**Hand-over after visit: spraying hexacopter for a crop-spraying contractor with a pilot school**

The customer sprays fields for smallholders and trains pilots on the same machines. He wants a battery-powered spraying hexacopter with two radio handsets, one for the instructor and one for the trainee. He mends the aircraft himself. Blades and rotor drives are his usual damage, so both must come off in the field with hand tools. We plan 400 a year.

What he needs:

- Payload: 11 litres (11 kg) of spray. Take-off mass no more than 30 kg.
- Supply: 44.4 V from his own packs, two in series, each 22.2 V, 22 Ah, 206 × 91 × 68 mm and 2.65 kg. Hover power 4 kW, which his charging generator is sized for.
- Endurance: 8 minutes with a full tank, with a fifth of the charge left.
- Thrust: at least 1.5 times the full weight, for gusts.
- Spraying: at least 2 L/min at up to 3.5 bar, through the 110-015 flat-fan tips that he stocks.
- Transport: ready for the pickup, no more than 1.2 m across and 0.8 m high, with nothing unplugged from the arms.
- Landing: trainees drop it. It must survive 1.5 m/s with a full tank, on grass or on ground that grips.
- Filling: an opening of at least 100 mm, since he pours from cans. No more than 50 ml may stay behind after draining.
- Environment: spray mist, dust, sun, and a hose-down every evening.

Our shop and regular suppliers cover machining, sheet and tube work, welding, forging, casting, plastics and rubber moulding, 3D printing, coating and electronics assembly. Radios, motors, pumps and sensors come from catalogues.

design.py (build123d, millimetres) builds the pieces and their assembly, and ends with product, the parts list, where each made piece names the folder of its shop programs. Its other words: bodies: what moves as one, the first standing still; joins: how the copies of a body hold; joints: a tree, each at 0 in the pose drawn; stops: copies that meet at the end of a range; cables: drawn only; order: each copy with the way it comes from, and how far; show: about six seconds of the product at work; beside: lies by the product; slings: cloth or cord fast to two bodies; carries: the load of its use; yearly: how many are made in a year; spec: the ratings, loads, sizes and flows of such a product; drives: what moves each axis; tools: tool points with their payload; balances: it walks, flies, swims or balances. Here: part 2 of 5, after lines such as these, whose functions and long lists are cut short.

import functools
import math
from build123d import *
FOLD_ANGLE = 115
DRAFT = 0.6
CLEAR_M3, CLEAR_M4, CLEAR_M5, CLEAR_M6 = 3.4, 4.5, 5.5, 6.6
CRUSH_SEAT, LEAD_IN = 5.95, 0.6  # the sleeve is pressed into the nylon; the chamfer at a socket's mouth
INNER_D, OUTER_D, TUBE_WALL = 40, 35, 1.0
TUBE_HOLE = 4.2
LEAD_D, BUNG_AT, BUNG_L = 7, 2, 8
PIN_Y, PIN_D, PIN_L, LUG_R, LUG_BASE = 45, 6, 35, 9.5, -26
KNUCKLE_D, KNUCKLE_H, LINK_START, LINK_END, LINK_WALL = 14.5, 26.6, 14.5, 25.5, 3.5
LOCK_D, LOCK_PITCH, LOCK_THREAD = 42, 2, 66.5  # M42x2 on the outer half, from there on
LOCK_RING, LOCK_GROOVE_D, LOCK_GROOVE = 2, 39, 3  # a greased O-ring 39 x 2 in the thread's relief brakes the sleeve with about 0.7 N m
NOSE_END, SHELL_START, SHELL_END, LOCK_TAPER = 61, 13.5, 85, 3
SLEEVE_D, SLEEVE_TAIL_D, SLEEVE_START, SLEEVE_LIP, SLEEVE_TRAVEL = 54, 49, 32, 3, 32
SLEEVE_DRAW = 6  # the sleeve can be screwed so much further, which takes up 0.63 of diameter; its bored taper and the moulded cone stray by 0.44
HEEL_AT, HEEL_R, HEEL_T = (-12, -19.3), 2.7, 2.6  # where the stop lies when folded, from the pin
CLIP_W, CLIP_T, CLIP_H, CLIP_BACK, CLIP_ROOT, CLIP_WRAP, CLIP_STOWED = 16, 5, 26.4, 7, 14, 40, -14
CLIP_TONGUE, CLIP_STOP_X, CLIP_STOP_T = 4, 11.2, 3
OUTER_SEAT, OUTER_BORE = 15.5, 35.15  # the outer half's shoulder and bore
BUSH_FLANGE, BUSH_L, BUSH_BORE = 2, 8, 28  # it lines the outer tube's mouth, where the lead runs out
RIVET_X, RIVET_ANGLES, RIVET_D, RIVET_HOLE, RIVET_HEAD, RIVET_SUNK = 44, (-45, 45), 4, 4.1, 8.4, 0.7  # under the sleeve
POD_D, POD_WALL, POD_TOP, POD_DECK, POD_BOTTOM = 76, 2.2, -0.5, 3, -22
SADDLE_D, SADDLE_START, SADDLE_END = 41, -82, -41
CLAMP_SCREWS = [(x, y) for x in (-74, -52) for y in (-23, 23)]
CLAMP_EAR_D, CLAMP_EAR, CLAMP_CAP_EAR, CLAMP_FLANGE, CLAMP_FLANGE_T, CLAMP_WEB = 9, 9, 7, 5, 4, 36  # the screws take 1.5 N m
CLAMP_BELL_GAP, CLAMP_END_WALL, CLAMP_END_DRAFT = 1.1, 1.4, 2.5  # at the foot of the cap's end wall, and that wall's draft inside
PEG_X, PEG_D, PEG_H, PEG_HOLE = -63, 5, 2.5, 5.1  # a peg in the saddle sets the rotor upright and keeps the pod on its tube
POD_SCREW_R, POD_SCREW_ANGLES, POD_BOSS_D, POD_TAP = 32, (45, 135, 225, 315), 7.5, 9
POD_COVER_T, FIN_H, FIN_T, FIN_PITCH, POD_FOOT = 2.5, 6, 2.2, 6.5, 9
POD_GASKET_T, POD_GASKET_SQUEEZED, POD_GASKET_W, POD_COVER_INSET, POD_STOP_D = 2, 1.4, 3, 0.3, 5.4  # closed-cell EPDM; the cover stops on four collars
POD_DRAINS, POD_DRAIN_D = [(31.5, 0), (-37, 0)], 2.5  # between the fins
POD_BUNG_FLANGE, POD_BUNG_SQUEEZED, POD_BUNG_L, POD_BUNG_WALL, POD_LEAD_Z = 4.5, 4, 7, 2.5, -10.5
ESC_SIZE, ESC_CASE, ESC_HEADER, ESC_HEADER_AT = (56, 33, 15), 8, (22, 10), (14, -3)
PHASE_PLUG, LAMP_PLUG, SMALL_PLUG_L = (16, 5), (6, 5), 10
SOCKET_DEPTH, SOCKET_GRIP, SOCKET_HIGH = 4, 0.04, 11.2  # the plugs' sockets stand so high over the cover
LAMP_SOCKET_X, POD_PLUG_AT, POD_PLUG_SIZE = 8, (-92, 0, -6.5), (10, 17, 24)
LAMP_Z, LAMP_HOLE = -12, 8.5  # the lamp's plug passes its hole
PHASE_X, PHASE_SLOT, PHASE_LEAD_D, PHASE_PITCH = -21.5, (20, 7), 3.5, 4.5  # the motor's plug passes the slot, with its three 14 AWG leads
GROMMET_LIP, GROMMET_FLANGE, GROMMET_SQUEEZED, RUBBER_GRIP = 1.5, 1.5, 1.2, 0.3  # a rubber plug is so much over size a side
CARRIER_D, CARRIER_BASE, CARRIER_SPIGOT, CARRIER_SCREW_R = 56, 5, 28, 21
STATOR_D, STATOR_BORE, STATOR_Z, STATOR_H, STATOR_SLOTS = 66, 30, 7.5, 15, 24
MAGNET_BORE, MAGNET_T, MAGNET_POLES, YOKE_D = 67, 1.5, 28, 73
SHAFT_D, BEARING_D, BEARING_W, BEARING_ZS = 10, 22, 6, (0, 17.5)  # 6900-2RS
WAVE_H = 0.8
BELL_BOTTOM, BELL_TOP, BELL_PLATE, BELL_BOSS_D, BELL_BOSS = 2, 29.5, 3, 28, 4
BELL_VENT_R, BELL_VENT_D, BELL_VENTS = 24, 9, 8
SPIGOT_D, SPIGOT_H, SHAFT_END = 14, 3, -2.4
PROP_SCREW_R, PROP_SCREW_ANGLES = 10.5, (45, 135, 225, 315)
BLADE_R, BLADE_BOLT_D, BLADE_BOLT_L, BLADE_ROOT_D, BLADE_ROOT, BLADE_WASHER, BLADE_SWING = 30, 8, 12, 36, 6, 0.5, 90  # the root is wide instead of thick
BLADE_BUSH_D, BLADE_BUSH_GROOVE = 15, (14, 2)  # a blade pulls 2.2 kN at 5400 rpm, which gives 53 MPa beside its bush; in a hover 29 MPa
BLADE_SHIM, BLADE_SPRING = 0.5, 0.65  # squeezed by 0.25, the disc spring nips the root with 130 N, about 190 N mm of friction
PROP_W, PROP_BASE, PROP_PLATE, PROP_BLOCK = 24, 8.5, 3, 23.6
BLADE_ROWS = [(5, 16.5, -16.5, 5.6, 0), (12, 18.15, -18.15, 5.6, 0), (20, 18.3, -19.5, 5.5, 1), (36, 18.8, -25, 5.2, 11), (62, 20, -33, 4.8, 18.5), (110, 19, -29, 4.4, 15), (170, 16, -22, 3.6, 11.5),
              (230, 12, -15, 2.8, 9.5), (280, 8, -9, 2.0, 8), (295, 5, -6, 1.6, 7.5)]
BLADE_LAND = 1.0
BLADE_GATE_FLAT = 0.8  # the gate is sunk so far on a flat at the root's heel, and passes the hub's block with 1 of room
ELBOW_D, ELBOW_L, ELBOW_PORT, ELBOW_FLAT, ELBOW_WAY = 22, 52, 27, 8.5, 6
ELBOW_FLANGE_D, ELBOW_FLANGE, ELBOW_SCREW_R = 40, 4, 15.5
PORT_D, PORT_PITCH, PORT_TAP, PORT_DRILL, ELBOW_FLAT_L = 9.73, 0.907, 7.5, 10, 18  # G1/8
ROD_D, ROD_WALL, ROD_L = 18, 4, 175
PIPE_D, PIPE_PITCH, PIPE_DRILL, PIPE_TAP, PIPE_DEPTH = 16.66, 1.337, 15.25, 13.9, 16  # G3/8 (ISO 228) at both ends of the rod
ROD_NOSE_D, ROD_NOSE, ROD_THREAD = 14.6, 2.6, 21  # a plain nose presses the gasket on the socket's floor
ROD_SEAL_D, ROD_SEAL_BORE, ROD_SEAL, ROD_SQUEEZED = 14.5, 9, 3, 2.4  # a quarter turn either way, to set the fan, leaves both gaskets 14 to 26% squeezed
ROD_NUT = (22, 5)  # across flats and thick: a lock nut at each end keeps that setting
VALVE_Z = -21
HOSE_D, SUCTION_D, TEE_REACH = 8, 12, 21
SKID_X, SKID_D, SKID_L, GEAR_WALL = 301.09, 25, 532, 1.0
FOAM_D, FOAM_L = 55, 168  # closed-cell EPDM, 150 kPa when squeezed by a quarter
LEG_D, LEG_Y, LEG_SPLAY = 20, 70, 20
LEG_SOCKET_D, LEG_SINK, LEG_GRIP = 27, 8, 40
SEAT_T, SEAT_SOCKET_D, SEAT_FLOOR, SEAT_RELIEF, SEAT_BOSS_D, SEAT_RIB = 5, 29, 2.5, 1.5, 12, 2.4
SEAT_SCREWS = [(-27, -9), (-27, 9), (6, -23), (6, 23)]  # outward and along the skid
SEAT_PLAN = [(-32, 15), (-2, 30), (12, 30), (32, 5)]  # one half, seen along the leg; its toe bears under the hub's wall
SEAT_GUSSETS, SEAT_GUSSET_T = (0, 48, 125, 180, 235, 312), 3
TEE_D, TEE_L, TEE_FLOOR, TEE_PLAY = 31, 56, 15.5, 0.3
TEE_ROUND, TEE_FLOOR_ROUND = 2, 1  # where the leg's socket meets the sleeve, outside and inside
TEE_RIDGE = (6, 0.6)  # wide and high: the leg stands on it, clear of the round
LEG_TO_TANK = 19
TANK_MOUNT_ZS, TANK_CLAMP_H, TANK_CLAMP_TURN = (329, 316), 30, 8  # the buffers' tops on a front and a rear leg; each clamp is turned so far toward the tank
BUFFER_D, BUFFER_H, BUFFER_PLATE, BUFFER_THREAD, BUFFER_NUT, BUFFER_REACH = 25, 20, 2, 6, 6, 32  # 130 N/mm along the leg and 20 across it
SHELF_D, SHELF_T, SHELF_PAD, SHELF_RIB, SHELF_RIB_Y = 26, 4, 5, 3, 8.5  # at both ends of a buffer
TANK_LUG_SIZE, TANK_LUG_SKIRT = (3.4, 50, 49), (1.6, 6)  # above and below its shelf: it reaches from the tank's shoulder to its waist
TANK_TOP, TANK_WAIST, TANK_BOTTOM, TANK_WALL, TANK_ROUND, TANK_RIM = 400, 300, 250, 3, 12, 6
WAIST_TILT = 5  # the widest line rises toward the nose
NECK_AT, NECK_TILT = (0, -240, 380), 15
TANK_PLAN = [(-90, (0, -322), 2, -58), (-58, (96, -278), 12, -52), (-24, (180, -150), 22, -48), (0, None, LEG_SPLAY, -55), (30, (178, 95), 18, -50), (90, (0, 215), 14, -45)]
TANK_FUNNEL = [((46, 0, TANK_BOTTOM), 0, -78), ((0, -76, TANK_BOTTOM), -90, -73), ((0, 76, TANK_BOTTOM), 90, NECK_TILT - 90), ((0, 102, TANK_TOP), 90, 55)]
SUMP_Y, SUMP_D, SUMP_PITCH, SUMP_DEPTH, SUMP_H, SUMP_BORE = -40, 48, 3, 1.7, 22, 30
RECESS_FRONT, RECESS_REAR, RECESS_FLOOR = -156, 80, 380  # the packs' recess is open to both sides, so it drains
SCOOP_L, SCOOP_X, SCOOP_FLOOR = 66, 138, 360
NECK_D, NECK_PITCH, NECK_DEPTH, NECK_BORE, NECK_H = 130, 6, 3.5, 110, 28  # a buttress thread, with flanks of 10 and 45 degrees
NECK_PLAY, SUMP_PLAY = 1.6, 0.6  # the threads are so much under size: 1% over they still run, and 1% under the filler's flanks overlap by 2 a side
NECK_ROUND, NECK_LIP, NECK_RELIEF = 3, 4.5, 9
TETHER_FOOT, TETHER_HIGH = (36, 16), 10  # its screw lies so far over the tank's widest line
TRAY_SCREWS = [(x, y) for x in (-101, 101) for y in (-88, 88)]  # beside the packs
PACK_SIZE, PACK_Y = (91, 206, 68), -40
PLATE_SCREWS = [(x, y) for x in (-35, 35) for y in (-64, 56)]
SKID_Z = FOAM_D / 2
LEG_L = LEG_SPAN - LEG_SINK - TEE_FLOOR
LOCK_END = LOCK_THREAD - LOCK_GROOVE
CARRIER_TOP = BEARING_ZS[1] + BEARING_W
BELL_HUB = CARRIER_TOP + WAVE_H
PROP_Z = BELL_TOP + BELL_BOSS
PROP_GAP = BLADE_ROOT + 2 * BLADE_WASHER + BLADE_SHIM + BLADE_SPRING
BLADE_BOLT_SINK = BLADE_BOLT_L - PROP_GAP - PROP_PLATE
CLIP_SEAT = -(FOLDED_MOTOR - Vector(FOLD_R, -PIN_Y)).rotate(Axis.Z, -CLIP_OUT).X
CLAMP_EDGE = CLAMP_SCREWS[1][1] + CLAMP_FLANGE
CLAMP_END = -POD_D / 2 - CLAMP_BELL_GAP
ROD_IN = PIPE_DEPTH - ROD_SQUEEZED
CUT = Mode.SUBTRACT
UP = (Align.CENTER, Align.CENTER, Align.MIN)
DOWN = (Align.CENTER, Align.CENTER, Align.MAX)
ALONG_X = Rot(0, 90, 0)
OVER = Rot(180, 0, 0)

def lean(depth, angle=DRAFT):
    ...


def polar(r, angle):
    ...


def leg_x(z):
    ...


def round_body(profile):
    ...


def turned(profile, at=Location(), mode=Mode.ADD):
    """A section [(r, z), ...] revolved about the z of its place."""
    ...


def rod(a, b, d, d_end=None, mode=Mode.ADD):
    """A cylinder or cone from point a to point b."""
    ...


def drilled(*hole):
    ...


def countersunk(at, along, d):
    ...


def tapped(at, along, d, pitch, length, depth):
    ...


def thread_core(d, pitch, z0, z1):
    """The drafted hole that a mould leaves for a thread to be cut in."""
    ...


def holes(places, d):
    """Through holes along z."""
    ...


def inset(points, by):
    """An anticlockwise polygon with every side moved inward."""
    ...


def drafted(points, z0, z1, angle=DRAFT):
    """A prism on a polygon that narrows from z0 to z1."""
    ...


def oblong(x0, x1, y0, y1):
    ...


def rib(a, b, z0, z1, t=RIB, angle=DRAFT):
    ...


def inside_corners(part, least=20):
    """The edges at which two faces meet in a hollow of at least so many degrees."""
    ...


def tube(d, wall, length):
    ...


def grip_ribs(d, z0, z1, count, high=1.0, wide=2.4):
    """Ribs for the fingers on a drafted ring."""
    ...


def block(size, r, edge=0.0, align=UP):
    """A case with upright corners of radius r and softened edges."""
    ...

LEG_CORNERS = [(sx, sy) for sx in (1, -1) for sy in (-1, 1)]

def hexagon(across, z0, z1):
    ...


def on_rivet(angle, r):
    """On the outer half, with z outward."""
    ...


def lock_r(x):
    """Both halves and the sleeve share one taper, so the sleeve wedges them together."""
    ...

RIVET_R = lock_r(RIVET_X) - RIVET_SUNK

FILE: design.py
def outer_hinge_core():
    """The moulded hole, with stock for boring behind the shoulder."""
    mouth, lip = OUTER_BORE / 2 - 0.12, BUSH_BORE / 2 + 1.5
    return [(0, SHELL_START - 1), (lip, SHELL_START - 1), (lip, OUTER_SEAT + 0.3), (mouth - lean(SHELL_END - OUTER_SEAT, 0.52), OUTER_SEAT + 0.3), (mouth, SHELL_END), (0, SHELL_END)]


def make_outer_hinge(machined=True):
    """The other half of the nose, a threaded ring that is bored for the outer tube, bonded and riveted to it, and the knuckle with its stop heel on two struts."""
    lock, waist, h, ring = lock_r(LINK_END), OUTER_D / 2 + LINK_WALL, KNUCKLE_H / 2, LOCK_D / 2 + (0 if machined else 0.3)
    heel = Vector(HEEL_AT).rotate(Axis.Z, -FOLD_ANGLE) + Vector(0, PIN_Y)
    feet = [Vector(0, PIN_Y) + Vector(HEEL_AT).normalized().rotate(Axis.Z, a - FOLD_ANGLE) * (KNUCKLE_D - HEEL_T - 0.6) / 2 for a in (75, -75)]
    link = [(LINK_START, 8), (LINK_END, 8), (LINK_END, PIN_Y - 10), (5.2, PIN_Y + 4.6), (-3, PIN_Y - 6.4), (LINK_START, 24.5)]
    near, far = LINK_START + LINK_WALL, LINK_END - LINK_WALL
    pocket = [(near, 9), (far, 9), (far, PIN_Y - 11.8), (6.8, PIN_Y - 1), (2.8, PIN_Y - 6.4), (near, 26.4)]
    with BuildPart() as p:
        for side in (1, -1):
            add(drafted(link, 0, side * h))
            add([rib((foot.X, foot.Y), (heel.X, heel.Y), 0, side * h, HEEL_T) for foot in feet])
            rod((0, PIN_Y, 0), (0, PIN_Y, side * h), KNUCKLE_D, KNUCKLE_D - 2 * lean(h))
            rod(heel, heel + Vector(0, 0, side * h), 2 * HEEL_R, 2 * (HEEL_R - lean(h)))
            add(drafted(pocket, side * h, side * 1.5, 1), mode=CUT)
        with BuildPart():
            turned([(0, SHELL_START), (waist - 2, SHELL_START), (waist, SHELL_START + 0.8), (waist, LINK_END + 1), (lock_r(SLEEVE_START), SLEEVE_START),
                    (lock_r(LOCK_END), LOCK_END), (ring, LOCK_END + 0.5), (ring, SHELL_END), (0, SHELL_END)], ALONG_X)
            add([drafted(oblong(0, NOSE_END + 0.5, -LOCK_D, -0.12), 0, side * (lock + 1), -DRAFT) for side in (1, -1)], mode=CUT)
        turned(outer_hinge_core(), ALONG_X, CUT)
        if machined:
            b = OUTER_BORE / 2
            turned([(0, OUTER_SEAT), (b, OUTER_SEAT), (b, SHELL_END - LEAD_IN), (b + LEAD_IN, SHELL_END), (0, SHELL_END)], ALONG_X, CUT)
            turned(oblong(LOCK_GROOVE_D / 2, LOCK_D, LOCK_END, LOCK_THREAD), ALONG_X, CUT)
            holes([(0, PIN_Y)], PIN_D)
            with Locations(*[on_rivet(a, RIVET_R) for a in RIVET_ANGLES]):
                drilled((0, 0, 0), (0, 0, -1), RIVET_HOLE, 6)
                countersunk((0, 0, 0), (0, 0, -1), RIVET_HEAD)
        else:
            for side in (1, -1):
                rod((0, PIN_Y, 0), (0, PIN_Y, side * h), PIN_D - 0.8, PIN_D - 0.5, CUT)
    return p.part


def make_rivet():
    """A countersunk blind rivet as it is set."""
    r, head, grip = RIVET_D / 2, RIVET_HEAD / 2, RIVET_R - OUTER_D / 2 + TUBE_WALL
    with BuildPart() as p:
        turned([(0, 0), (head, 0), (r, r - head), (r, -grip), (1.45 * r, -grip - 0.4), (1.45 * r, -grip - r), (r, -grip - RIVET_D), (0, -grip - RIVET_D)])
    return p.part


def make_hinge_pin():
    """For the fold and for the clip. The nut draws its washer up on the shoulder, so the fork isn't pinched."""
    return shoulder_screw(PIN_D, PIN_L)


SLEEVE_L, SLEEVE_THREAD = SHELL_END - SLEEVE_START + SLEEVE_DRAW, LOCK_THREAD + SLEEVE_DRAW - SLEEVE_START
SLEEVE_STOCK = 0.3


def sleeve_bore():
    """From the mouth: a chamfer, the taper, and the plain bore on which the O-ring presses."""
    r = lock_r(LOCK_END)
    return [(lock_r(SLEEVE_START) + LEAD_IN, 0), (lock_r(SLEEVE_START + LEAD_IN), LEAD_IN), (r, LOCK_END - SLEEVE_START), (r, SLEEVE_THREAD)]


def make_lock_sleeve(machined=True):
    """Screws along the outer half until its bored mouth wedges both; it is widest there, where the arm's lift pries at it. z = 0 is the mouth."""
    l = SLEEVE_L
    with BuildPart() as p:
        turned([(0, 0), (SLEEVE_D / 2, 0), (SLEEVE_TAIL_D / 2 + 0.5, l - 8), (SLEEVE_TAIL_D / 2, l), (SLEEVE_TAIL_D / 2 - 2, l + SLEEVE_LIP), (0, l + SLEEVE_LIP)])
        grip_ribs(SLEEVE_TAIL_D + 1, 0, l - 8, 20, (SLEEVE_D - SLEEVE_TAIL_D) / 2, 3.2)
        rod((0, 0, 0), (0, 0, SLEEVE_THREAD), *[2 * (lock_r(SLEEVE_START + z) - SLEEVE_STOCK) for z in (0, SLEEVE_THREAD)], CUT)
        thread_core(LOCK_D, LOCK_PITCH, SLEEVE_THREAD, l)
        if machined:
            turned([(0, 0), *sleeve_bore(), (LOCK_D / 2, SLEEVE_THREAD), (LOCK_D / 2, l), (0, l)], mode=CUT)
        holes([(0, 0)], OUTER_D + 0.5)
    return p.part


def make_lock_ring():
    with BuildPart() as p:
        Torus((LOCK_GROOVE_D + LOCK_RING) / 2, LOCK_RING / 2)
    return p.part


def make_arm_clip(machined=True):
    """Swung out to its stop, its jaws snap over the motor saddle of the arm that is folded past it: they open 4.8 each, and hold with about 45 N.
    The tongue between them meets the saddle's flange and ends the fold. It lies in the xy plane and swings about y."""
    h, t, r = CLIP_H / 2, CLIP_T, SADDLE_D / 2
    seat = [(x - CLIP_SEAT, y) for x, y in (polar(r, 90 + k * CLIP_WRAP / 2) for k in (-1, 0, 1, 2))]
    flange = CLAMP_EDGE - CLIP_SEAT
    jaw = [(-CLIP_ROOT - 6, h - t), (flange + 1.5, CLAMP_EAR + 4), *seat, (seat[-1][0] - 7, r + 0.3)]
    inside = [(flange + 0.2, CLIP_TONGUE / 2), (-CLIP_ROOT, CLIP_TONGUE / 2), (-CLIP_ROOT, h - t), *jaw]
    outside = [(x + 0.5, y + t) for x, y in reversed(jaw)] + [(CLIP_BACK, h)]
    half = inside + outside
    outline = [*[(x, -y) for x, y in half], *reversed(half)]
    with BuildPart() as p:
        for side in (1, -1):
            add(drafted(outline, 0, side * CLIP_W / 2))
        for side in (1, -1):
            add(drafted(oblong(4 - CLIP_ROOT, CLIP_BACK - 3, t - h, h - t), 0, side * CLIP_W / 2, -DRAFT), mode=CUT)
        if machined:
            rod((0, -CLIP_H, 0), (0, CLIP_H, 0), PIN_D + 0.1, mode=CUT)
    return p.part


# ---- Drive pods
POD_SCREWS = [polar(POD_SCREW_R, a) for a in POD_SCREW_ANGLES]
CARRIER_SCREWS = [polar(CARRIER_SCREW_R, a) for a in POD_SCREW_ANGLES]
PROP_SCREWS = [polar(PROP_SCREW_R, a) for a in PROP_SCREW_ANGLES]
BLADE_PIVOTS = [(BLADE_R, 0), (-BLADE_R, 0)]
ELBOW_SCREWS = [polar(ELBOW_SCREW_R, a) for a in (0, 120, 240)]
POD_DRAFT, DECK_DRAFT, SHUT_OFF = 1.5, 3, 4  # of the walls, of the holes in the deck, and where the die's halves shut on each other in the tube's mouth


def throat(by):
    return inset(oblong(SADDLE_END - 4, 0, -SADDLE_D / 2 - 1, SADDLE_D / 2 + 1), by)


def keyhole(by, z0, z1, angle):
    """The pod's plan, a round tub with a throat toward the arm, narrowing from z0 to z1."""
    r = POD_D / 2 - by
    with BuildPart(mode=Mode.PRIVATE) as p:
        rod((0, 0, z0), (0, 0, z1), 2 * r, 2 * (r - lean(abs(z1 - z0), angle)))
        add(drafted(throat(by), z0, z1, angle))
    return p.part


def phase_slot(grow, z0, z1, draft=0):
    """The way of the motor's leads through carrier and deck, grown all round; with draft it narrows from z0 to z1."""
    with BuildPart(mode=Mode.PRIVATE) as p:
        with BuildSketch(Plane.XY.offset(z0)), Locations((PHASE_X, 0)):
            SlotOverall(*[v + 2 * grow for v in PHASE_SLOT], rotation=90)
        extrude(amount=z1 - z0, taper=draft)
    return p.part


def grommet_seat():
    return phase_slot(GROMMET_LIP + 0.3 + lean(GROMMET_SQUEEZED, DECK_DRAFT), POD_TOP, POD_TOP - GROMMET_SQUEEZED, DECK_DRAFT)


def pod_room():
    """Its end toward the tube leans more than its walls."""
    top = POD_TOP - POD_DECK
    with BuildPart(mode=Mode.PRIVATE) as p:
        add(keyhole(POD_WALL + 1, top, POD_BOTTOM - 1, -POD_DRAFT))
        split(bisect_by=Plane((SADDLE_END - 0.2, 0, top), z_dir=facing(0, -SHUT_OFF)))
    return p.part


def saddle_seat():
    """The tube's room, less the peg that stands in it."""
    low = -OUTER_D / 2
    peg = Pos(PEG_X, 0, low) * round_body([(0, -1), (PEG_D / 2, -1), (PEG_D / 2 - 0.08, PEG_H - 0.6), (PEG_D / 2 - 0.7, PEG_H), (0, PEG_H)])
    return ALONG_X * round_body([(0, SADDLE_START - 5), (OUTER_D / 2, SADDLE_START - 5), (OUTER_D / 2, SADDLE_END), (0, SADDLE_END)]) - peg


def clamp_flange(z0, z1):
    reach = CLAMP_EAR_D / 2 + 0.6
    return drafted(oblong(CLAMP_SCREWS[0][0] - reach, CLAMP_SCREWS[-1][0] + reach, -CLAMP_EDGE, CLAMP_EDGE), z0, z1, POD_DRAFT)


def make_motor_mount(machined=True):
    """A tub for the motor controller, with the motor on its deck and a saddle for the arm's tube, whose ears stand on a flange and webs."""
    r, ear = SADDLE_D / 2, POD_TOP - CLAMP_EAR
    with BuildPart() as p:
        turned([(0, SADDLE_START), (r - 3.5, SADDLE_START), (r, SADDLE_START + 1), (r, SADDLE_END), (0, SADDLE_END)], ALONG_X)
        split(bisect_by=Plane.XY.offset(POD_TOP), keep=Keep.BOTTOM)
        add(keyhole(0, POD_TOP, POD_BOTTOM, POD_DRAFT))
        with Locations(*CLAMP_SCREWS):
            rod((0, 0, POD_TOP), (0, 0, ear), CLAMP_EAR_D + 0.6, CLAMP_EAR_D)
        add(clamp_flange(POD_TOP, POD_TOP - CLAMP_FLANGE_T))
        for x, y in CLAMP_SCREWS[1::2]:
            with BuildPart():
                add(drafted(oblong(x - CLAMP_EAR_D / 2, x + CLAMP_EAR_D / 2, -y, y), POD_TOP, -r, POD_DRAFT))
                for s in (1, -1):
                    split(bisect_by=Plane((0, s * y, ear), z_dir=(0, -s * math.sin(math.radians(CLAMP_WEB)), math.cos(math.radians(CLAMP_WEB)))))
        add(pod_room(), mode=CUT)
        add(saddle_seat(), mode=CUT)
        with Locations(*POD_SCREWS):
            rod((0, 0, POD_TOP - 1), (0, 0, POD_BOTTOM), POD_BOSS_D + 1, POD_BOSS_D)
        add([rib(polar(POD_SCREW_R, a), polar(POD_D / 2 - 1, a), POD_TOP - 1, POD_BOTTOM, POD_BOSS_D, POD_DRAFT) for a in POD_SCREW_ANGLES])
        under, flare = POD_TOP - POD_DECK, lean(POD_DECK, DECK_DRAFT)
        for places, d in (([(0, 0)], CARRIER_SPIGOT + 0.1), (CARRIER_SCREWS, CLEAR_M4)):
            with Locations(*places):
                rod((0, 0, POD_TOP), (0, 0, under), d, d + 2 * flare, CUT)
        add([phase_slot(flare, under, POD_TOP, DECK_DRAFT), grommet_seat()], mode=CUT)
        if machined:
            for x, y in CLAMP_SCREWS:
                rod((x, y, POD_TOP), (x, y, ear - 3), 4, mode=CUT)
            for x, y in POD_SCREWS:
                tapped((x, y, POD_BOTTOM), (0, 0, 1), 3, 0.5, POD_TAP, POD_TAP + 2)
            drilled((POD_D / 2, 0, LAMP_Z), (-1, 0, 0), LAMP_HOLE, 5)
    return p.part


def cap_seat():
    with BuildPart(mode=Mode.PRIVATE) as p:
        rod((SADDLE_START - 5, 0, 0), (CLAMP_END, 0, 0), OUTER_D)
        split(bisect_by=Plane((CLAMP_END - CLAMP_END_WALL, 0, 0), z_dir=facing(0, CLAMP_END_DRAFT)), keep=Keep.BOTTOM)
    return p.part


def make_clamp_cap():
    """Squeezes the tube into the saddle across a gap, and covers the bung in its mouth."""
    r, z = SADDLE_D / 2, -POD_TOP
    with BuildPart() as p:
        turned([(0, SADDLE_START), (r - 3.5, SADDLE_START), (r, SADDLE_START + 1), (r, CLAMP_END), (0, CLAMP_END)], ALONG_X)
        split(bisect_by=Plane.XY.offset(z))
        split(bisect_by=Plane((CLAMP_END, 0, 0), z_dir=facing(0, POD_DRAFT)), keep=Keep.BOTTOM)
        add(clamp_flange(z, z + CLAMP_FLANGE_T))
        with Locations(*CLAMP_SCREWS):
            rod((0, 0, z), (0, 0, z + CLAMP_CAP_EAR), CLAMP_EAR_D + 0.6, CLAMP_EAR_D)
            rod((0, 0, z + CLAMP_CAP_EAR), (0, 0, r), 7.6, 8.4, CUT)
        add(cap_seat(), mode=CUT)
        with Locations(*CLAMP_SCREWS):
            rod((0, 0, z), (0, 0, z + CLAMP_CAP_EAR), CLEAR_M4, CLEAR_M4 + 0.3, CUT)
    return p.part


def make_pod_cover(machined=True):
    """The controller's heat sink, with a drain at each end; z = 0 is the gasket's seat."""
    t, reach = POD_COVER_T, POD_D / 2 - 3
    with BuildPart() as p:
        add(keyhole(POD_COVER_INSET, 0, -t, 3))
        with Locations(*POD_SCREWS):
            rod((0, 0, 0), (0, 0, POD_GASKET_SQUEEZED), POD_STOP_D, POD_STOP_D - 0.1)
        fins = []
        for k in range(-5, 5):
            y = (k + 0.5) * FIN_PITCH
            x = math.sqrt(reach ** 2 - y ** 2) if abs(abs(y) - POD_SCREWS[0][1]) > 5 else POD_SCREWS[0][0] - 6
            fins.append(rib((SADDLE_END if abs(y) < 17 else -x, y), (x, y), -t + 0.5, -t - FIN_H, FIN_T, 3))
        add(fins)
        with Locations(*ELBOW_SCREWS):
            rod((0, 0, -1), (0, 0, -POD_FOOT), 8.8, 8)
        holes(POD_SCREWS, CLEAR_M3)
        holes(POD_DRAINS, POD_DRAIN_D)
        if machined:
            holes(ELBOW_SCREWS, 4)
    return p.part


def make_pod_gasket():
    with BuildPart() as p:
        with BuildSketch():
            for by, mode in ((POD_COVER_INSET, Mode.ADD), (POD_COVER_INSET + POD_GASKET_W, CUT)):
                Circle(POD_D / 2 - by, mode=mode)
                Polygon(*throat(by), align=None, mode=mode)
        extrude(amount=POD_GASKET_T)
    return p.part


def make_pod_bung():
    """Shuts the outer tube round the controller's lead; its flange seals in the saddle and on the deck's edge, and so shuts the tub. z = 0 is the tube's end, and x points down.
    A knife cut, through which the lead is laid in, closes up"""
    flange, r = OUTER_D / 2 + RUBBER_GRIP, OUTER_D / 2 - TUBE_WALL + RUBBER_GRIP
    b, end = r - POD_BUNG_WALL, -POD_BUNG_L
    with BuildPart() as p:
        turned([(0, 0), (b, 0), (b, end), (r - 0.8, end), (r, end + 0.8), (r, 0), (flange, 0), (flange, POD_BUNG_FLANGE), (0, POD_BUNG_FLANGE)])
        holes([(-POD_LEAD_Z, 0)], LEAD_D - 0.2)
    return p.part


PHASE_LEADS = [(PHASE_X, j * PHASE_PITCH) for j in (-1, 0, 1)]


def make_phase_grommet():
    """Fills the carrier's slot round the motor's three leads; its flange is squeezed between carrier and deck.
    A knife cut, through which the leads are laid in, closes up"""
    low = POD_TOP - GROMMET_FLANGE
    with BuildPart() as p:
        add(phase_slot(RUBBER_GRIP, POD_TOP, POD_TOP + CARRIER_BASE))
        chamfer(p.edges().group_by(Axis.Z)[-1], LEAD_IN)
        add(phase_slot(GROMMET_LIP, low, POD_TOP))
        holes(PHASE_LEADS, PHASE_LEAD_D - 0.1)
    return p.part


def make_pod_plug():
    """A sealed plug and socket, mated, with a band over their seam."""
    t, w, l = POD_PLUG_SIZE
    with BuildPart() as p:
        for z0, z1, less in ((0, l, 1.5), (l / 4, 3 * l / 4, 0)):
            with BuildSketch(Plane.XY.offset(z0)):
                SlotOverall(w - less, t - less, rotation=90)
            extrude(amount=z1 - z0)
    return p.part


def keyed_plug(size):
    """z = 0 is the socket's floor."""
    with BuildPart() as p:
        with BuildSketch() as s:
            Rectangle(*size)
            chamfer(s.vertices().group_by(Axis.X)[0], 1.5)
        extrude(amount=SMALL_PLUG_L)
    return p.part


def make_phase_plug():
    return keyed_plug(PHASE_PLUG)


def make_lamp_plug():
    return keyed_plug(LAMP_PLUG)


# On the controller, with z out of the socket
PHASE_SOCKET, LAMP_SOCKET = [Pos(x, ESC_HEADER_AT[1] + side * (ESC_HEADER[1] / 2 - SOCKET_DEPTH), SOCKET_HIGH) * Rot(-side * 90, 0, 0) for x, side in ((ESC_HEADER_AT[0], 1), (LAMP_SOCKET_X, -1))]
ESC_LEAD_AT = (-ESC_SIZE[0] / 2 - 1, 0, ESC_CASE + 1.5)


def make_motor_controller():
    """A potted board with its capacitors, its lead's sleeve, and a header with sealed, keyed sockets for the motor and the lamp."""
    l, w, h = ESC_SIZE
    with BuildPart() as p:
        add(block((l, w, ESC_CASE), 5))
        add(Pos(*ESC_HEADER_AT) * block((*ESC_HEADER, h), 1))
        with Locations((-13, -11.5)), GridLocations(9, 0, 3, 1):
            Cylinder(4, h - 2, align=UP)
        rod(ESC_LEAD_AT, Vector(ESC_LEAD_AT) + Vector(4, 0, -1.5), LEAD_D + 2)
        add([socket * keyed_plug([v - SOCKET_GRIP for v in size]) for socket, size in ((PHASE_SOCKET, PHASE_PLUG), (LAMP_SOCKET, LAMP_PLUG))], mode=CUT)
    return p.part


def make_pod_lamp():
    """Its glue seals the hole."""
    r = POD_D / 2 - lean(POD_TOP - LAMP_Z, POD_DRAFT)
    with BuildPart() as p:
        add(Pos(r - 4, 0, LAMP_Z) * ALONG_X * block((LAMP_HOLE + 3.5, 26, 7), 3, 1.5))
        add(keyhole(-0.03, POD_TOP, POD_BOTTOM, POD_DRAFT), mode=CUT)
        rod((r - 2.5, 0, LAMP_Z), (r + 1, 0, LAMP_Z), LAMP_HOLE - 0.1)
    return p.part


CARRIER_SEAT_D, CARRIER_BORE, CARRIER_WAIST, CARRIER_BOTTOM = STATOR_BORE - 0.05, BEARING_D - 0.012, 19, POD_TOP - 2.5  # the bearing seats are N7


def make_stator_carrier():
    """Its flange is bedded on the deck in liquid gasket, which is no piece here"""
    r, b, base = CARRIER_SEAT_D / 2, CARRIER_BORE / 2, POD_TOP + CARRIER_BASE
    low, high = BEARING_ZS[0] + BEARING_W, BEARING_ZS[1]
    with BuildPart() as p:
        turned([(b + 0.4, CARRIER_BOTTOM), (CARRIER_SPIGOT / 2 - 0.5, CARRIER_BOTTOM), (CARRIER_SPIGOT / 2, CARRIER_BOTTOM + 0.5), (CARRIER_SPIGOT / 2, POD_TOP), (CARRIER_D / 2, POD_TOP),
                (CARRIER_D / 2, base), (r + 2, base), (r + 2, STATOR_Z), (r, STATOR_Z), (r, CARRIER_TOP - 0.5), (r - 0.5, CARRIER_TOP), (b + 0.4, CARRIER_TOP), (b, CARRIER_TOP - 0.4),
                (b, high), (CARRIER_WAIST / 2, high), (CARRIER_WAIST / 2, low), (b, low), (b, CARRIER_BOTTOM + 0.4)])
        holes(CARRIER_SCREWS, 4)
        add(phase_slot(0, POD_TOP, base), mode=CUT)
    return p.part


def make_stator():
    """The stack of laminations, with a coil round each tooth."""
    with BuildPart() as p:
        with BuildSketch():
            Circle(STATOR_D / 2)
            Circle(STATOR_D / 2 - 1.5, mode=CUT)
            with PolarLocations(STATOR_D / 2, STATOR_SLOTS, 180 / STATOR_SLOTS):
                Rectangle(6, 1.6, mode=CUT)
            Circle(STATOR_BORE / 2 + 6)
            with PolarLocations(STATOR_D / 2 - 7, STATOR_SLOTS):
                Rectangle(12, 2.6)
            Circle(STATOR_BORE / 2, mode=CUT)
        extrude(amount=STATOR_H)
        with Locations((0, 0, STATOR_H / 2)), PolarLocations(STATOR_BORE / 2 + 6.5, STATOR_SLOTS):
            add(ALONG_X * block((STATOR_H + 4.5, 5.2, 9.2), 2))
    return p.part

def make_magnet_ring():
    with BuildPart() as p:
        with BuildSketch():
            Circle(YOKE_D / 2)
            Circle(MAGNET_BORE / 2, mode=CUT)
            with PolarLocations(MAGNET_BORE / 2, MAGNET_POLES):
                Rectangle(2 * MAGNET_T, 1.4, mode=CUT)
        extrude(amount=STATOR_H)
    return p.part


BELL_VENT_PLACES = [polar(BELL_VENT_R, 360 * (k + 0.5) / BELL_VENTS) for k in range(BELL_VENTS)]
BELL_BORE, BELL_HUB_D = YOKE_D + 0.06, 16


def make_bell():
    """With its magnets and shaft it is balanced with putty."""
    r, b, under, step = POD_D / 2, BELL_BORE / 2, BELL_TOP - BELL_PLATE, STATOR_Z + STATOR_H
    with BuildPart() as p:
        turned([(b + 0.4, BELL_BOTTOM), (r, BELL_BOTTOM), (r, BELL_TOP - 1.5), (r - 1.5, BELL_TOP), (BELL_BOSS_D / 2, BELL_TOP), (BELL_BOSS_D / 2, PROP_Z), (SHAFT_D / 2, PROP_Z),
                (SHAFT_D / 2, under), (b - 1.5, under), (b - 1.5, step), (b, step), (b, BELL_BOTTOM + 0.4)])
        holes(BELL_VENT_PLACES, BELL_VENT_D)
        holes(PROP_SCREWS, 3)
    return p.part


SHAFT_PRESS, SHAFT_SLIP, CIRCLIP_GROOVE, CIRCLIP_T = 0.03, 0.01, 9.6, 1  # DIN 471


def make_motor_shaft():
    """Its head is the propeller's spigot and takes the bell's lift down to the circlip under the lower bearing. No torque passes through it."""
    press, slip, g, under = (SHAFT_D + SHAFT_PRESS) / 2, (SHAFT_D - SHAFT_SLIP) / 2, CIRCLIP_GROOVE / 2, BELL_TOP - BELL_PLATE
    r, top, z = (SPIGOT_D - 0.04) / 2, PROP_Z + SPIGOT_H, BEARING_ZS[0]
    with BuildPart() as p:
        turned([(0, top), (r - 0.5, top), (r, top - 0.5), (r, PROP_Z), (press, PROP_Z), (press, under), (slip, under - 0.5), (slip, z), (g, z), (g, z - CIRCLIP_T - 0.1),
                (slip, z - CIRCLIP_T - 0.1), (slip, SHAFT_END + 0.4), (slip - 0.4, SHAFT_END), (0, SHAFT_END)])
    return p.part


def make_bearing_outer():
    r = BEARING_D / 2
    with BuildPart() as p:
        turned([(7, 0.3), (r - 1.9, 0.3), (r - 1.9, 0), (r, 0), (r, BEARING_W), (r - 1.9, BEARING_W), (r - 1.9, BEARING_W - 0.3), (7, BEARING_W - 0.3)])
    return p.part


def make_bearing_inner():
    return tube(13.8, 1.9, BEARING_W)


def make_shaft_spacer():
    return tube(BELL_HUB_D, (BELL_HUB_D - SHAFT_D) / 2 - 0.1, BELL_TOP - BELL_PLATE - BELL_HUB)


def make_bearing_spacer():
    return tube(13, 1.4, BEARING_ZS[1] - BEARING_ZS[0] - BEARING_W)


def make_shaft_wave_washer():
    return tube(16, 2.9, WAVE_H)


def make_shaft_circlip():
    with BuildPart() as p:
        with BuildSketch():
            Circle(CIRCLIP_GROOVE / 2 + 1.6)
            with Locations((-2.7, -6.2), (2.7, -6.2)):
                Circle(1.7)
                Circle(0.75, mode=CUT)
            Circle(CIRCLIP_GROOVE / 2, mode=CUT)
            with Locations((0, -6)):
                Rectangle(2.4, 6, mode=CUT)
        extrude(amount=CIRCLIP_T)
    return p.part


def make_propeller_hub():
    """The block's faces stop the folded blades, and each bolt's shoulder is sunk in the base, so that its thread takes no shear."""
    with BuildPart() as p:
        with BuildSketch():
            SlotCenterToCenter(2 * BLADE_R, PROP_W)
        extrude(amount=PROP_BASE)
        with BuildSketch(Plane.XY.offset(PROP_BASE)):
            Rectangle(PROP_BLOCK, PROP_W)
        extrude(amount=PROP_GAP)
        rod((0, 0, 0), (0, 0, SPIGOT_H + 0.5), SPIGOT_D, mode=CUT)
        holes(PROP_SCREWS, CLEAR_M3)
        holes(BLADE_PIVOTS, SHOULDER_SCREWS[BLADE_BOLT_D][0])
        with Locations(*BLADE_PIVOTS):
            rod((0, 0, PROP_BASE - BLADE_BOLT_SINK), (0, 0, PROP_BASE), BLADE_BOLT_D, mode=CUT)
    return p.part


def make_propeller_plate():
    with BuildPart() as p:
        with BuildSketch():
            SlotCenterToCenter(2 * BLADE_R, PROP_W)
        extrude(amount=PROP_PLATE)
        holes(PROP_SCREWS, CLEAR_M3)
        holes(BLADE_PIVOTS, BLADE_BOLT_D)
    return p.part


def blade_section(x, lead, trail, thick, pitch, hand):
    """A cambered section with a land at each edge; its chord line passes through both lands."""
    spots = [0.015 * k + 0.0085 * k * k for k in range(11)]
    fullness = [2.6 * math.sqrt(s) * max(1 - s, 0) for s in spots]
    above = min(0.5 + pitch / 20, 0.8)

    def skin(share, side):
        return [Vector(x, hand * (y := lead + (trail - lead) * s), lean(y, pitch) + side * (BLADE_LAND / 2 + share * (thick - BLADE_LAND) * f)) for s, f in zip(spots, fullness)]

    top, bottom = skin(above, 1), skin(1 - above, -1)
    curves = [Edge.make_spline(points, parameters=list(range(11))) for points in (top, bottom[::-1])]
    return Wire([curves[0], Edge.make_line(top[-1], bottom[-1]), curves[1], Edge.make_line(bottom[0], top[0])])


def blade_stations():
    """The rows, with two more between each pair on a curve through them."""
    rows, out = BLADE_ROWS, []
    rates = [[(v - u) / (b[0] - a[0]) for u, v in zip(a, b)] for a, b in zip(rows, rows[1:])]
    slopes = [rates[0], *[[2 * u * v / (u + v) if u * v > 0 else 0 for u, v in zip(a, b)] for a, b in zip(rates, rates[1:])], rates[-1]]
    for a, b, u, v in zip(rows, rows[1:], slopes, slopes[1:]):
        for t in (0, 1 / 3, 2 / 3) if a[1:] != b[1:] else (0,):
            h = b[0] - a[0]
            out.append([(1 + 2 * t) * (1 - t) ** 2 * i + t * (1 - t) ** 2 * h * m + t * t * (3 - 2 * t) * j + t * t * (t - 1) * h * n for i, j, m, n in zip(a, b, u, v)])
    return out + [rows[-1]]


def bush_outside():
    """The groove keys it in the blade."""
    r, h, (d, wide) = BLADE_BUSH_D / 2, BLADE_ROOT / 2, BLADE_BUSH_GROOVE
    return [(r, h), (r, wide / 2), (d / 2, wide / 2), (d / 2, -wide / 2), (r, -wide / 2), (r, -h)]


def make_blade_bush():
    b, h = BLADE_BOLT_D / 2, BLADE_ROOT / 2
    with BuildPart() as p:
        turned([(b, h), *bush_outside(), (b, -h)])
    return p.part


def blade(hand):
    """Blades are weighed and fitted in pairs that match within 0.1 g."""
    h = BLADE_ROOT / 2
    with BuildPart() as p:
        add(Solid.make_loft([blade_section(*row, hand) for row in blade_stations()], ruled=True))
        r = BLADE_ROOT_D / 2
        turned([(0, -h), (r - lean(h, 1), -h), (r, 0), (r - lean(h, 1), h), (0, h)], Rot(0, 0, 180))
        add([drafted(oblong(-2 * r, BLADE_GATE_FLAT - r, -r, r), 0, side * BLADE_ROOT, -1) for side in (1, -1)], mode=CUT)
        turned([(0, h), *bush_outside(), (0, -h)], mode=CUT)
    return p.part


def make_blade_ccw():
    return blade(1)


def make_blade_cw():
    """Every second rotor turns the other way."""
    return blade(-1)


def make_blade_washer():
    return tube(20, (20 - BLADE_BOLT_D - 0.2) / 2, BLADE_WASHER)


def make_blade_shim():
    return tube(14, 2.95, BLADE_SHIM)


def make_blade_spring():
    """DIN 2093, as it is squeezed: its bore stands on the shim, its rim under the plate."""
    b, t = BLADE_BOLT_D / 2 + 0.1, 0.4
    with BuildPart() as p:
        turned([(b, 0), (8, BLADE_SPRING - t), (8, BLADE_SPRING), (b, t)])
    return p.part


def make_blade_bolt():
    return shoulder_screw(BLADE_BOLT_D, BLADE_BOLT_L)


# ---- Nozzles
def make_nozzle_elbow():
    """Screwed under the pod with its port toward the hub, it leads the hose into the rod."""
    r, f, port = ELBOW_D / 2, ELBOW_FLANGE_D / 2, (-ELBOW_FLAT, 0, -ELBOW_PORT)
    with BuildPart() as p:
        turned([(0, 0), (f, 0), (f, -ELBOW_FLANGE), (r, -ELBOW_FLANGE), (r, -ELBOW_L + 0.5), (r - 0.5, -ELBOW_L), (0, -ELBOW_L)])
        holes(ELBOW_SCREWS, CLEAR_M4)
        for d, depth in ((PIPE_D, PIPE_TAP), (PIPE_DRILL, PIPE_DEPTH)):
            rod((0, 0, -ELBOW_L), (0, 0, depth - ELBOW_L), d, mode=CUT)
        drilled((0, 0, -ELBOW_L), (0, 0, 1), ELBOW_WAY, ELBOW_L - ELBOW_PORT)
        with Locations((-ELBOW_FLAT - 5, 0, -ELBOW_PORT)):
            Box(10, ELBOW_D, ELBOW_FLAT_L, mode=CUT)
        tapped(port, (1, 0, 0), PORT_D, PORT_PITCH, PORT_TAP, PORT_DRILL)
    return p.part


def rod_end():
    """From the end to the plain tube: nose, thread and run-out."""
    r, nose = PIPE_D / 2, ROD_NOSE_D / 2
    return [(nose - 0.2, 0), (nose, 0.2), (nose, ROD_NOSE - 1), (r, ROD_NOSE), (r, ROD_THREAD + 2), (ROD_D / 2, ROD_THREAD + 3)]


def make_nozzle_rod():
    """The spray runs through it, so it is of plastic like the elbow, and it unscrews for cleaning."""
    b = ROD_D / 2 - ROD_WALL
    with BuildPart() as p:
        turned([(b, 0), *rod_end(), *[(r, ROD_L - z) for r, z in reversed(rod_end())], (b, ROD_L)])
    return p.part


def make_rod_seal():
    return tube(ROD_SEAL_D, (ROD_SEAL_D - ROD_SEAL_BORE) / 2, ROD_SEAL)


def make_rod_nut():
    with BuildPart() as p:
        hexagon(ROD_NUT[0], 0, ROD_NUT[1])
        holes([(0, 0)], PIPE_D)
    return p.part


def make_hose_fitting():
    with BuildPart() as p:
        with BuildSketch():
            RegularPolygon(7, 6, major_radius=False)
        extrude(amount=5)
        turned([(0, -6), (PORT_D / 2, -6), (PORT_D / 2, 0), (6.9, 0), (6.9, 18.5), (5.5, 18.5), (5.5, 19.8), (6.5, 19.8), (6.5, 21), (0, 21)])
        rod((0, 0, 2.5), (0, 0, 21), HOSE_D, mode=CUT)
        holes([(0, 0)], 6)
    return p.part


def make_nozzle_body():
    """With its diaphragm drip valve toward +x; z = 0 is the rod's end."""
    with BuildPart() as p:
        turned([(0, ROD_IN), (11, ROD_IN), (12, ROD_IN - 2), (12, -32), (9, -34), (9, -46), (0, -46)])
        turned([(0, 0), (10, 0), (10, 20), (15, 24), (15, 44), (12, 48), (0, 48)], Pos(0, 0, VALVE_Z) * ALONG_X)
        with Locations(Pos(0, 0, VALVE_Z) * ALONG_X), PolarLocations(15, 10):
            rod((0, 0, 28), (0, 0, 43), 3)
        rod((0, 0, -ROD_SQUEEZED), (0, 0, ROD_IN), PIPE_D, mode=CUT)
        holes([(0, 0)], ELBOW_WAY)
    return p.part


def make_nozzle_cap():
    with BuildPart() as p:
        turned([(9, -34), (13, -34), (13, -52), (9, -60), (6, -60), (6, -46), (9, -46)])
        with Locations((0, 0, -43)), PolarLocations(15.5, 2, 90):
            add(block((9, 4, 16), 1.5, align=Align.CENTER))
    return p.part


def make_nozzle_tip():
    with BuildPart() as p:
        turned([(0, -46), (6, -46), (6, -72), (4, -77), (0, -77)])
        holes([(0, 0)], 1.6)
        with Locations((0, 0, -77)):
            Box(1.2, 14, 5, mode=CUT)
    return p.part


# ---- Landing gear; z runs up the leg, x outward
LEG_BOLT = LEG_GRIP / 2
SEAT_FACE = Rot(0, LEG_SPLAY, 0)  # the hub's underside, as the leg sees it
LEG_BORE = LEG_D + 0.1


def make_leg():
    with BuildPart() as p:
        add(tube(LEG_D, GEAR_WALL, LEG_L))
        rod((-LEG_D, 0, LEG_BOLT), (LEG_D, 0, LEG_BOLT), TUBE_HOLE, mode=CUT)
        rod((0, -LEG_D, LEG_L - LEG_BOLT), (0, LEG_D, LEG_L - LEG_BOLT), TUBE_HOLE, mode=CUT)
    return p.part


def seat_core():
    """Hollows the socket's top, down to the ledge on which the leg stops."""
    floor, b, r = -LEG_SINK, LEG_D / 2 - 1.25, LEG_D / 2 + 1
    with BuildPart(mode=Mode.PRIVATE) as p:
        rod((0, 0, floor), (0, 0, 12), SEAT_SOCKET_D - 2, SEAT_SOCKET_D - 1.4)
        split(bisect_by=Plane(SEAT_FACE).offset(-SEAT_RELIEF))
        turned([(0, floor), (b, floor), (b + 0.05, floor + SEAT_FLOOR), (r, floor + SEAT_FLOOR), (r + 0.2, 12), (0, 12)])
    return p.part


def make_leg_seat(machined=True):
    """A socket on a slanted flange, with gussets to its toe and between its screws."""
    mouth, floor = -LEG_SINK - LEG_GRIP, -LEG_SINK
    plan = [*[(x, -y) for x, y in SEAT_PLAN], *reversed(SEAT_PLAN)]
    with BuildPart() as p:
        add(drafted(plan, 20, -20, 1))
        with Locations(SEAT_FACE):
            Box(100, 100, SEAT_T, align=DOWN, mode=Mode.INTERSECT)
        with BuildPart():
            add([rib((0, 0), polar(SEAT_SOCKET_D + 10, a), 20, mouth, SEAT_GUSSET_T + 0.5) for a in SEAT_GUSSETS])
            turned([(0, mouth + 4), (SEAT_SOCKET_D / 2 - 2, mouth + 4), (SEAT_SOCKET_D + 3, floor - 8), (SEAT_SOCKET_D + 3, 20), (0, 20)], mode=Mode.INTERSECT)
            add(drafted(inset(plan, 1), 20, mouth, 1), mode=Mode.INTERSECT)
        rod((0, 0, mouth), (0, 0, 8), SEAT_SOCKET_D - 0.8, SEAT_SOCKET_D + 0.6)
        split(bisect_by=Plane(SEAT_FACE), keep=Keep.BOTTOM)
        add(seat_core(), mode=CUT)
        if machined:
            drilled((0, 0, mouth), (0, 0, 1), LEG_BORE, LEG_GRIP)
            countersunk((0, 0, mouth), (0, 0, 1), LEG_BORE + 2 * LEAD_IN)
            rod((0, -LEG_D, floor - LEG_BOLT), (0, LEG_D, floor - LEG_BOLT), TUBE_HOLE, mode=CUT)
            with Locations(SEAT_FACE), Locations(*SEAT_SCREWS):
                Cylinder(CLEAR_M5 / 2, 2 * SEAT_T + 2, mode=CUT)
        else:
            rod((0, 0, mouth), (0, 0, floor), LEG_D - 0.05, LEG_D - 1.05, CUT)
    return p.part


def tee_cores():
    """The skid's way, from the middle out, and the leg's socket, each with a chamfer at its mouth."""
    def core(r, z0, mouth):
        wide = r + lean(mouth - z0)
        return round_body([(0, 0), (r - lean(z0), 0), (wide, mouth - LEAD_IN), (wide + LEAD_IN, mouth), (wide + LEAD_IN, mouth + 20), (0, mouth + 20)])

    way, socket = core((SKID_D + TEE_PLAY) / 2, 0, TEE_L / 2), core((LEG_D + TEE_PLAY) / 2, TEE_FLOOR, TEE_FLOOR + LEG_GRIP)
    wide, high = TEE_RIDGE
    with BuildPart(mode=Mode.PRIVATE) as p:
        add(socket)
        rod((0, -TEE_L / 2, 0), (0, TEE_L / 2, 0), 2 * (TEE_FLOOR - high), mode=CUT)
        fillet(p.edges().sort_by(Axis.Z)[0], TEE_FLOOR_ROUND)
        with BuildSketch(Plane.XZ):
            Polygon((-wide / 2, TEE_FLOOR), (-wide, TEE_FLOOR - wide / 2), (wide, TEE_FLOOR - wide / 2), (wide / 2, TEE_FLOOR), align=None)
        extrude(amount=LEG_D, both=True, mode=CUT)
    return Rot(-90, 0, 0) * way, Rot(90, 0, 0) * way, p.part


TEE_PADS = [(0, TEE_D / 2 + 0.3), (TEE_FLOOR + LEG_BOLT, LEG_SOCKET_D / 2 + 0.3)]


def make_skid_tee():
    cores = tee_cores()
    with BuildPart() as p:
        rod((0, -TEE_L / 2, 0), (0, TEE_L / 2, 0), TEE_D)
        rod((0, 0, 0), (0, 0, TEE_FLOOR + LEG_GRIP), LEG_SOCKET_D)
        fillet(inside_corners(p.part), TEE_ROUND)
        for z, x in TEE_PADS:
            rod((-x, 0, z), (x, 0, z), 9)
        for core in cores:
            add(core, mode=CUT)
        for z, _ in TEE_PADS:
            rod((-TEE_D, 0, z), (TEE_D, 0, z), TUBE_HOLE, mode=CUT)
    return p.part


def make_skid():
    with BuildPart() as p:
        add(Pos(0, 0, -SKID_L / 2) * tube(SKID_D, GEAR_WALL, SKID_L))
        for z in (-LEG_Y, LEG_Y):
            rod((-SKID_D, 0, z), (SKID_D, 0, z), TUBE_HOLE, mode=CUT)
    return p.part


def make_skid_sleeve():
    with BuildPart() as p:
        add(tube(FOAM_D, (FOAM_D - SKID_D) / 2, FOAM_L))
    return p.part


def make_skid_plug():
    r, b = SKID_D / 2, SKID_D / 2 - GEAR_WALL + 0.3
    with BuildPart() as p:
        turned([(0, 4), (r - 2, 4), (r, 2), (r, 0), (b, 0), (b, -12), (b - 0.8, -13), (b - 3, -13), (b - 3, 1), (0, 1)])
    return p.part


EAR_T, EAR_SLIT, EAR_L, EAR_SCREW = 4.5, 2, 11, 5.5


def slit_collar(bore, outside, height):
    """A ring about z with two ears toward +x, drafted both ways from its middle."""
    e, h = lean(height / 2, 0.8), height / 2
    for side in (1, -1):
        rod((0, 0, 0), (0, 0, side * h), outside, outside - 2 * e)
        add(drafted(oblong(0, outside / 2 + EAR_L, -EAR_SLIT / 2 - EAR_T, EAR_SLIT / 2 + EAR_T), 0, side * h))
    for side in (1, -1):
        rod((0, 0, 0), (0, 0, side * h), bore, bore + 2 * e, CUT)
        add(drafted(oblong(0, outside, -EAR_SLIT / 2, EAR_SLIT / 2), 0, side * h, -DRAFT), mode=CUT)


TANK_CLAMP_EAR = LEG_SOCKET_D / 2 + EAR_SCREW
BUFFER_IN, BUFFER_FORE = polar(BUFFER_REACH, 90 - TANK_CLAMP_TURN)  # from the leg's axis
TANK_LUG_REACH = LEG_TO_TANK - BUFFER_IN


def buffer_shelf(reach, root, rib_high):
    """A tongue on z = 0, as wide as root at x = 0 and round about a buffer at x = reach, with a pad for the washer between two ribs that fall toward its tip."""
    r, tip = SHELF_D / 2, reach + SHELF_RIB_Y - 1
    flank = polar(r, math.degrees(math.atan2(root / 2, -reach) - math.acos(r / math.hypot(root / 2, reach))))
    with BuildPart(mode=Mode.PRIVATE) as p:
        add([rib((0, y), (tip, y), 0, rib_high, SHELF_RIB) for y in (-SHELF_RIB_Y, SHELF_RIB_Y)])
        split(bisect_by=Plane((tip, 0, SHELF_PAD + 1), z_dir=(rib_high - SHELF_PAD - 1, 0, tip)), keep=Keep.BOTTOM)
        with BuildSketch():
            Polygon((0, -root / 2), (reach + flank[0], -flank[1]), (reach + flank[0], flank[1]), (0, root / 2), align=None)
            with Locations((reach, 0)):
                Circle(r)
        extrude(amount=SHELF_T, taper=1)
        rod((reach, 0, 0), (reach, 0, SHELF_PAD), 2 * SHELF_RIB_Y - 1.5, 2 * SHELF_RIB_Y - 1.7)
        rod((reach, 0, 0), (reach, 0, SHELF_PAD), CLEAR_M6, CLEAR_M6 + 0.1, CUT)
    return p.part


def make_tank_clamp(machined=True):
    """A slit collar with a shelf on which a buffer stands; z = 0 is the shelf's face."""
    with BuildPart() as p:
        add(Rot(0, 180, 0) * buffer_shelf(BUFFER_REACH, SHELF_D, TANK_CLAMP_H / 2 + 3))
        Box(4 * BUFFER_REACH, SHELF_D + 1, TANK_CLAMP_H, mode=Mode.INTERSECT)
        slit_collar(LEG_D, LEG_SOCKET_D, TANK_CLAMP_H)
        if machined:
            rod((TANK_CLAMP_EAR, -10, 0), (TANK_CLAMP_EAR, 10, 0), CLEAR_M4, mode=CUT)
    return p.part


def make_tank_lug():
    """Hot-plate welded by its back, x = 0, to the tank's wall, which it doesn't pierce. Its shelf stands on a buffer; at 16 g the wall beside it bears 17 MPa."""
    back, wide, high = TANK_LUG_SIZE
    with BuildPart() as p:
        add([drafted(oblong(-t, t, -wide / 2, wide / 2), 0, z) for t, z in ((back, high), (TANK_LUG_SKIRT[0], -TANK_LUG_SKIRT[1]))])
        add(buffer_shelf(TANK_LUG_REACH, wide, high + 6) & drafted(oblong(0, wide, -wide, wide), 0, high))
        split(bisect_by=Plane.YZ)
    return p.part


def make_buffer_plate():
    """With its closed, tapped bush; z = 0 is its outer face."""
    with BuildPart() as p:
        Cylinder(BUFFER_D / 2 - 0.3, BUFFER_PLATE, align=UP)
        Cylinder(0.78 * BUFFER_THREAD, BUFFER_NUT + 1, align=UP)
        Cylinder(BUFFER_THREAD / 2, BUFFER_NUT, align=UP, mode=CUT)
    return p.part


def make_buffer_rubber():
    with BuildPart() as p:
        rod((0, 0, BUFFER_PLATE), (0, 0, BUFFER_H - BUFFER_PLATE), BUFFER_D)
        with Locations((0, 0, 0), (0, 0, BUFFER_H)):
            Cylinder(0.78 * BUFFER_THREAD + 0.02, 2 * BUFFER_NUT + 2.04, mode=CUT)
    return p.part


# ---- Tank, built in place over the floor's origin
NECK = Pos(*NECK_AT) * Rot(NECK_TILT, 0, 0)
SUMP = Pos(0, SUMP_Y, TANK_BOTTOM) * OVER


def facing(bearing, rise):
    return Vector(*polar(math.cos(math.radians(rise)), bearing), math.sin(math.radians(rise)))


def rounded_body(facets, r, grow):
    """A convex body within facets (point, normal), with edges of radius r, grown all round."""
    with BuildPart(mode=Mode.PRIVATE) as p:
        Box(1200, 1200, 1200)
        for at, normal in facets:
            split(bisect_by=Plane(Vector(at) - normal * r, z_dir=normal), keep=Keep.BOTTOM)
        offset(amount=r + grow, kind=Kind.ARC)
    return p.part


def both_sides(facets):
    return facets + [(Vector(-Vector(at).X, Vector(at).Y, Vector(at).Z), Vector(-n.X, n.Y, n.Z)) for at, n in facets if abs(n.X) > 1e-6]


def neck_room(d, waist, high, wall):
    """A neck on z = 0 as the mould forms it, with a waist as deep as its thread and a shut end; with wall, the room inside it."""
    r, foot, step = d / 2 - wall, d / 2 + NECK_ROUND, NECK_RELIEF + lean(wall, 22.5)
    with BuildPart(mode=Mode.PRIVATE) as p:
        with BuildSketch(Plane.XZ) as s:
            Polygon((0, -TANK_ROUND / 2 - wall), (foot, -TANK_ROUND / 2 - wall), (foot, -wall), (r - waist, -wall), (r - waist, step - waist), (r, step), (r, high - wall), (0, high - wall), align=None)
            fillet(s.vertices().sort_by_distance((r - waist, -wall))[0], NECK_ROUND + wall)
            fillet(s.vertices().sort_by_distance((r, high - wall))[0], NECK_LIP - wall)
        revolve(axis=Axis.Z)
    return p.part


@functools.cache
def tank_skin(wall):
    facets = [((0, 0, TANK_TOP), Vector(0, 0, 1)), ((0, 0, TANK_BOTTOM), Vector(0, 0, -1)), (NECK_AT, facing(-90, 90 - NECK_TILT))]
    side = leg_x(TANK_WAIST) - (LEG_TO_TANK + TANK_ROUND) / math.cos(math.radians(LEG_SPLAY)) + TANK_ROUND
    for bearing, at, upper, lower in TANK_PLAN:
        x, y = at or (side, 0)
        waist, above = Vector(x, y, TANK_WAIST - lean(y, WAIST_TILT)) - facing(bearing, 0) * TANK_ROUND, facing(bearing, upper)
        below = above - facing(90, 90 - WAIST_TILT) * (above.Z - lean(math.cos(math.radians(upper)), lower))
        facets += [(waist + normal * TANK_ROUND, normal) for normal in (above, below.normalized())]
    facets += [(at, facing(bearing, rise)) for at, bearing, rise in TANK_FUNNEL]
    lid = ((0, 0, TANK_TOP + 40), Vector(0, 0, 1))
    recess = [lid, ((0, 0, RECESS_FLOOR), Vector(0, 0, -1)), ((0, RECESS_FRONT, RECESS_FLOOR), facing(-90, -10)), ((0, RECESS_REAR, RECESS_FLOOR), facing(90, -10))]
    with BuildPart(mode=Mode.PRIVATE) as scoop:
        with BuildSketch(Plane.XY.offset(SCOOP_FLOOR - wall)), Locations((SCOOP_X + 40, 0)):
            RectangleRounded(80 + 2 * wall, SCOOP_L + 2 * wall, 14 + wall)
        extrude(amount=TANK_TOP - SCOOP_FLOOR + 10, taper=-8)
        fillet(scoop.edges().group_by(Axis.Z)[0], 6 + wall)
    with BuildPart(mode=Mode.PRIVATE) as p:
        add(rounded_body(both_sides(facets), TANK_ROUND, -wall))
        add(rounded_body(recess, 6, wall), mode=CUT)
        fillet(p.edges(Select.NEW), TANK_RIM - wall)
        with PolarLocations(0, 2):
            add(scoop.part, mode=CUT)
        fillet(p.edges(Select.NEW), TANK_RIM - wall)
        add([NECK * neck_room(NECK_D - NECK_PLAY, NECK_DEPTH, NECK_H, wall), SUMP * neck_room(SUMP_D - SUMP_PLAY, SUMP_DEPTH, SUMP_H, wall)])
    return p.part


def leg_frame(sx, sy):
    """At the skid's axis, z up the leg and x outward."""
    return Pos(sx * SKID_X, sy * LEG_Y, SKID_Z) * Rot(0, 0, 0 if sx > 0 else 180) * Rot(0, -LEG_SPLAY, 0)


def up_the_leg(z):
    return Pos(0, 0, (z - SKID_Z) / math.cos(math.radians(LEG_SPLAY)))


LEGS = [leg_frame(*corner) for corner in LEG_CORNERS]
# All four clamps reach toward the nose, so that the load stands between their buffers.
MOUNTS = [(leg * up_the_leg(TANK_MOUNT_ZS[sy > 0]), sx) for leg, (sx, sy) in zip(LEGS, LEG_CORNERS)]
TANK_CLAMPS = [mount * Pos(0, 0, -BUFFER_H) * Rot(0, 0, sx * (90 - TANK_CLAMP_TURN)) for mount, sx in MOUNTS]
TANK_LUGS = [mount * Pos(-LEG_TO_TANK, -sx * BUFFER_FORE, 0) for mount, sx in MOUNTS]
BUFFERS = [lug * Pos(TANK_LUG_REACH, 0, -BUFFER_H) for lug in TANK_LUGS]
BUFFER_ENDS = [end for buffer in BUFFERS for end in (buffer * OVER, buffer * Pos(0, 0, BUFFER_H))]  # z points out of the buffer
_, (_, NOSE_Y), NOSE_RISE, _ = TANK_PLAN[0]
# On the nose, with z out of its face and y up along it
TETHER_BOSS = Pos(0, NOSE_Y + TANK_ROUND, TANK_WAIST - lean(NOSE_Y, WAIST_TILT)) * Rot(90 - NOSE_RISE, 0, 0) * Pos(0, TETHER_HIGH, TANK_ROUND)
TOP_BOSSES = [Pos(x, PACK_Y + y, RECESS_FLOOR) for x, y in TRAY_SCREWS]
BOTTOM_BOSSES = [Pos(x, y, TANK_BOTTOM) * OVER for x, y in PLATE_SCREWS]
BOSSES = [TETHER_BOSS, *TOP_BOSSES, *BOTTOM_BOSSES]
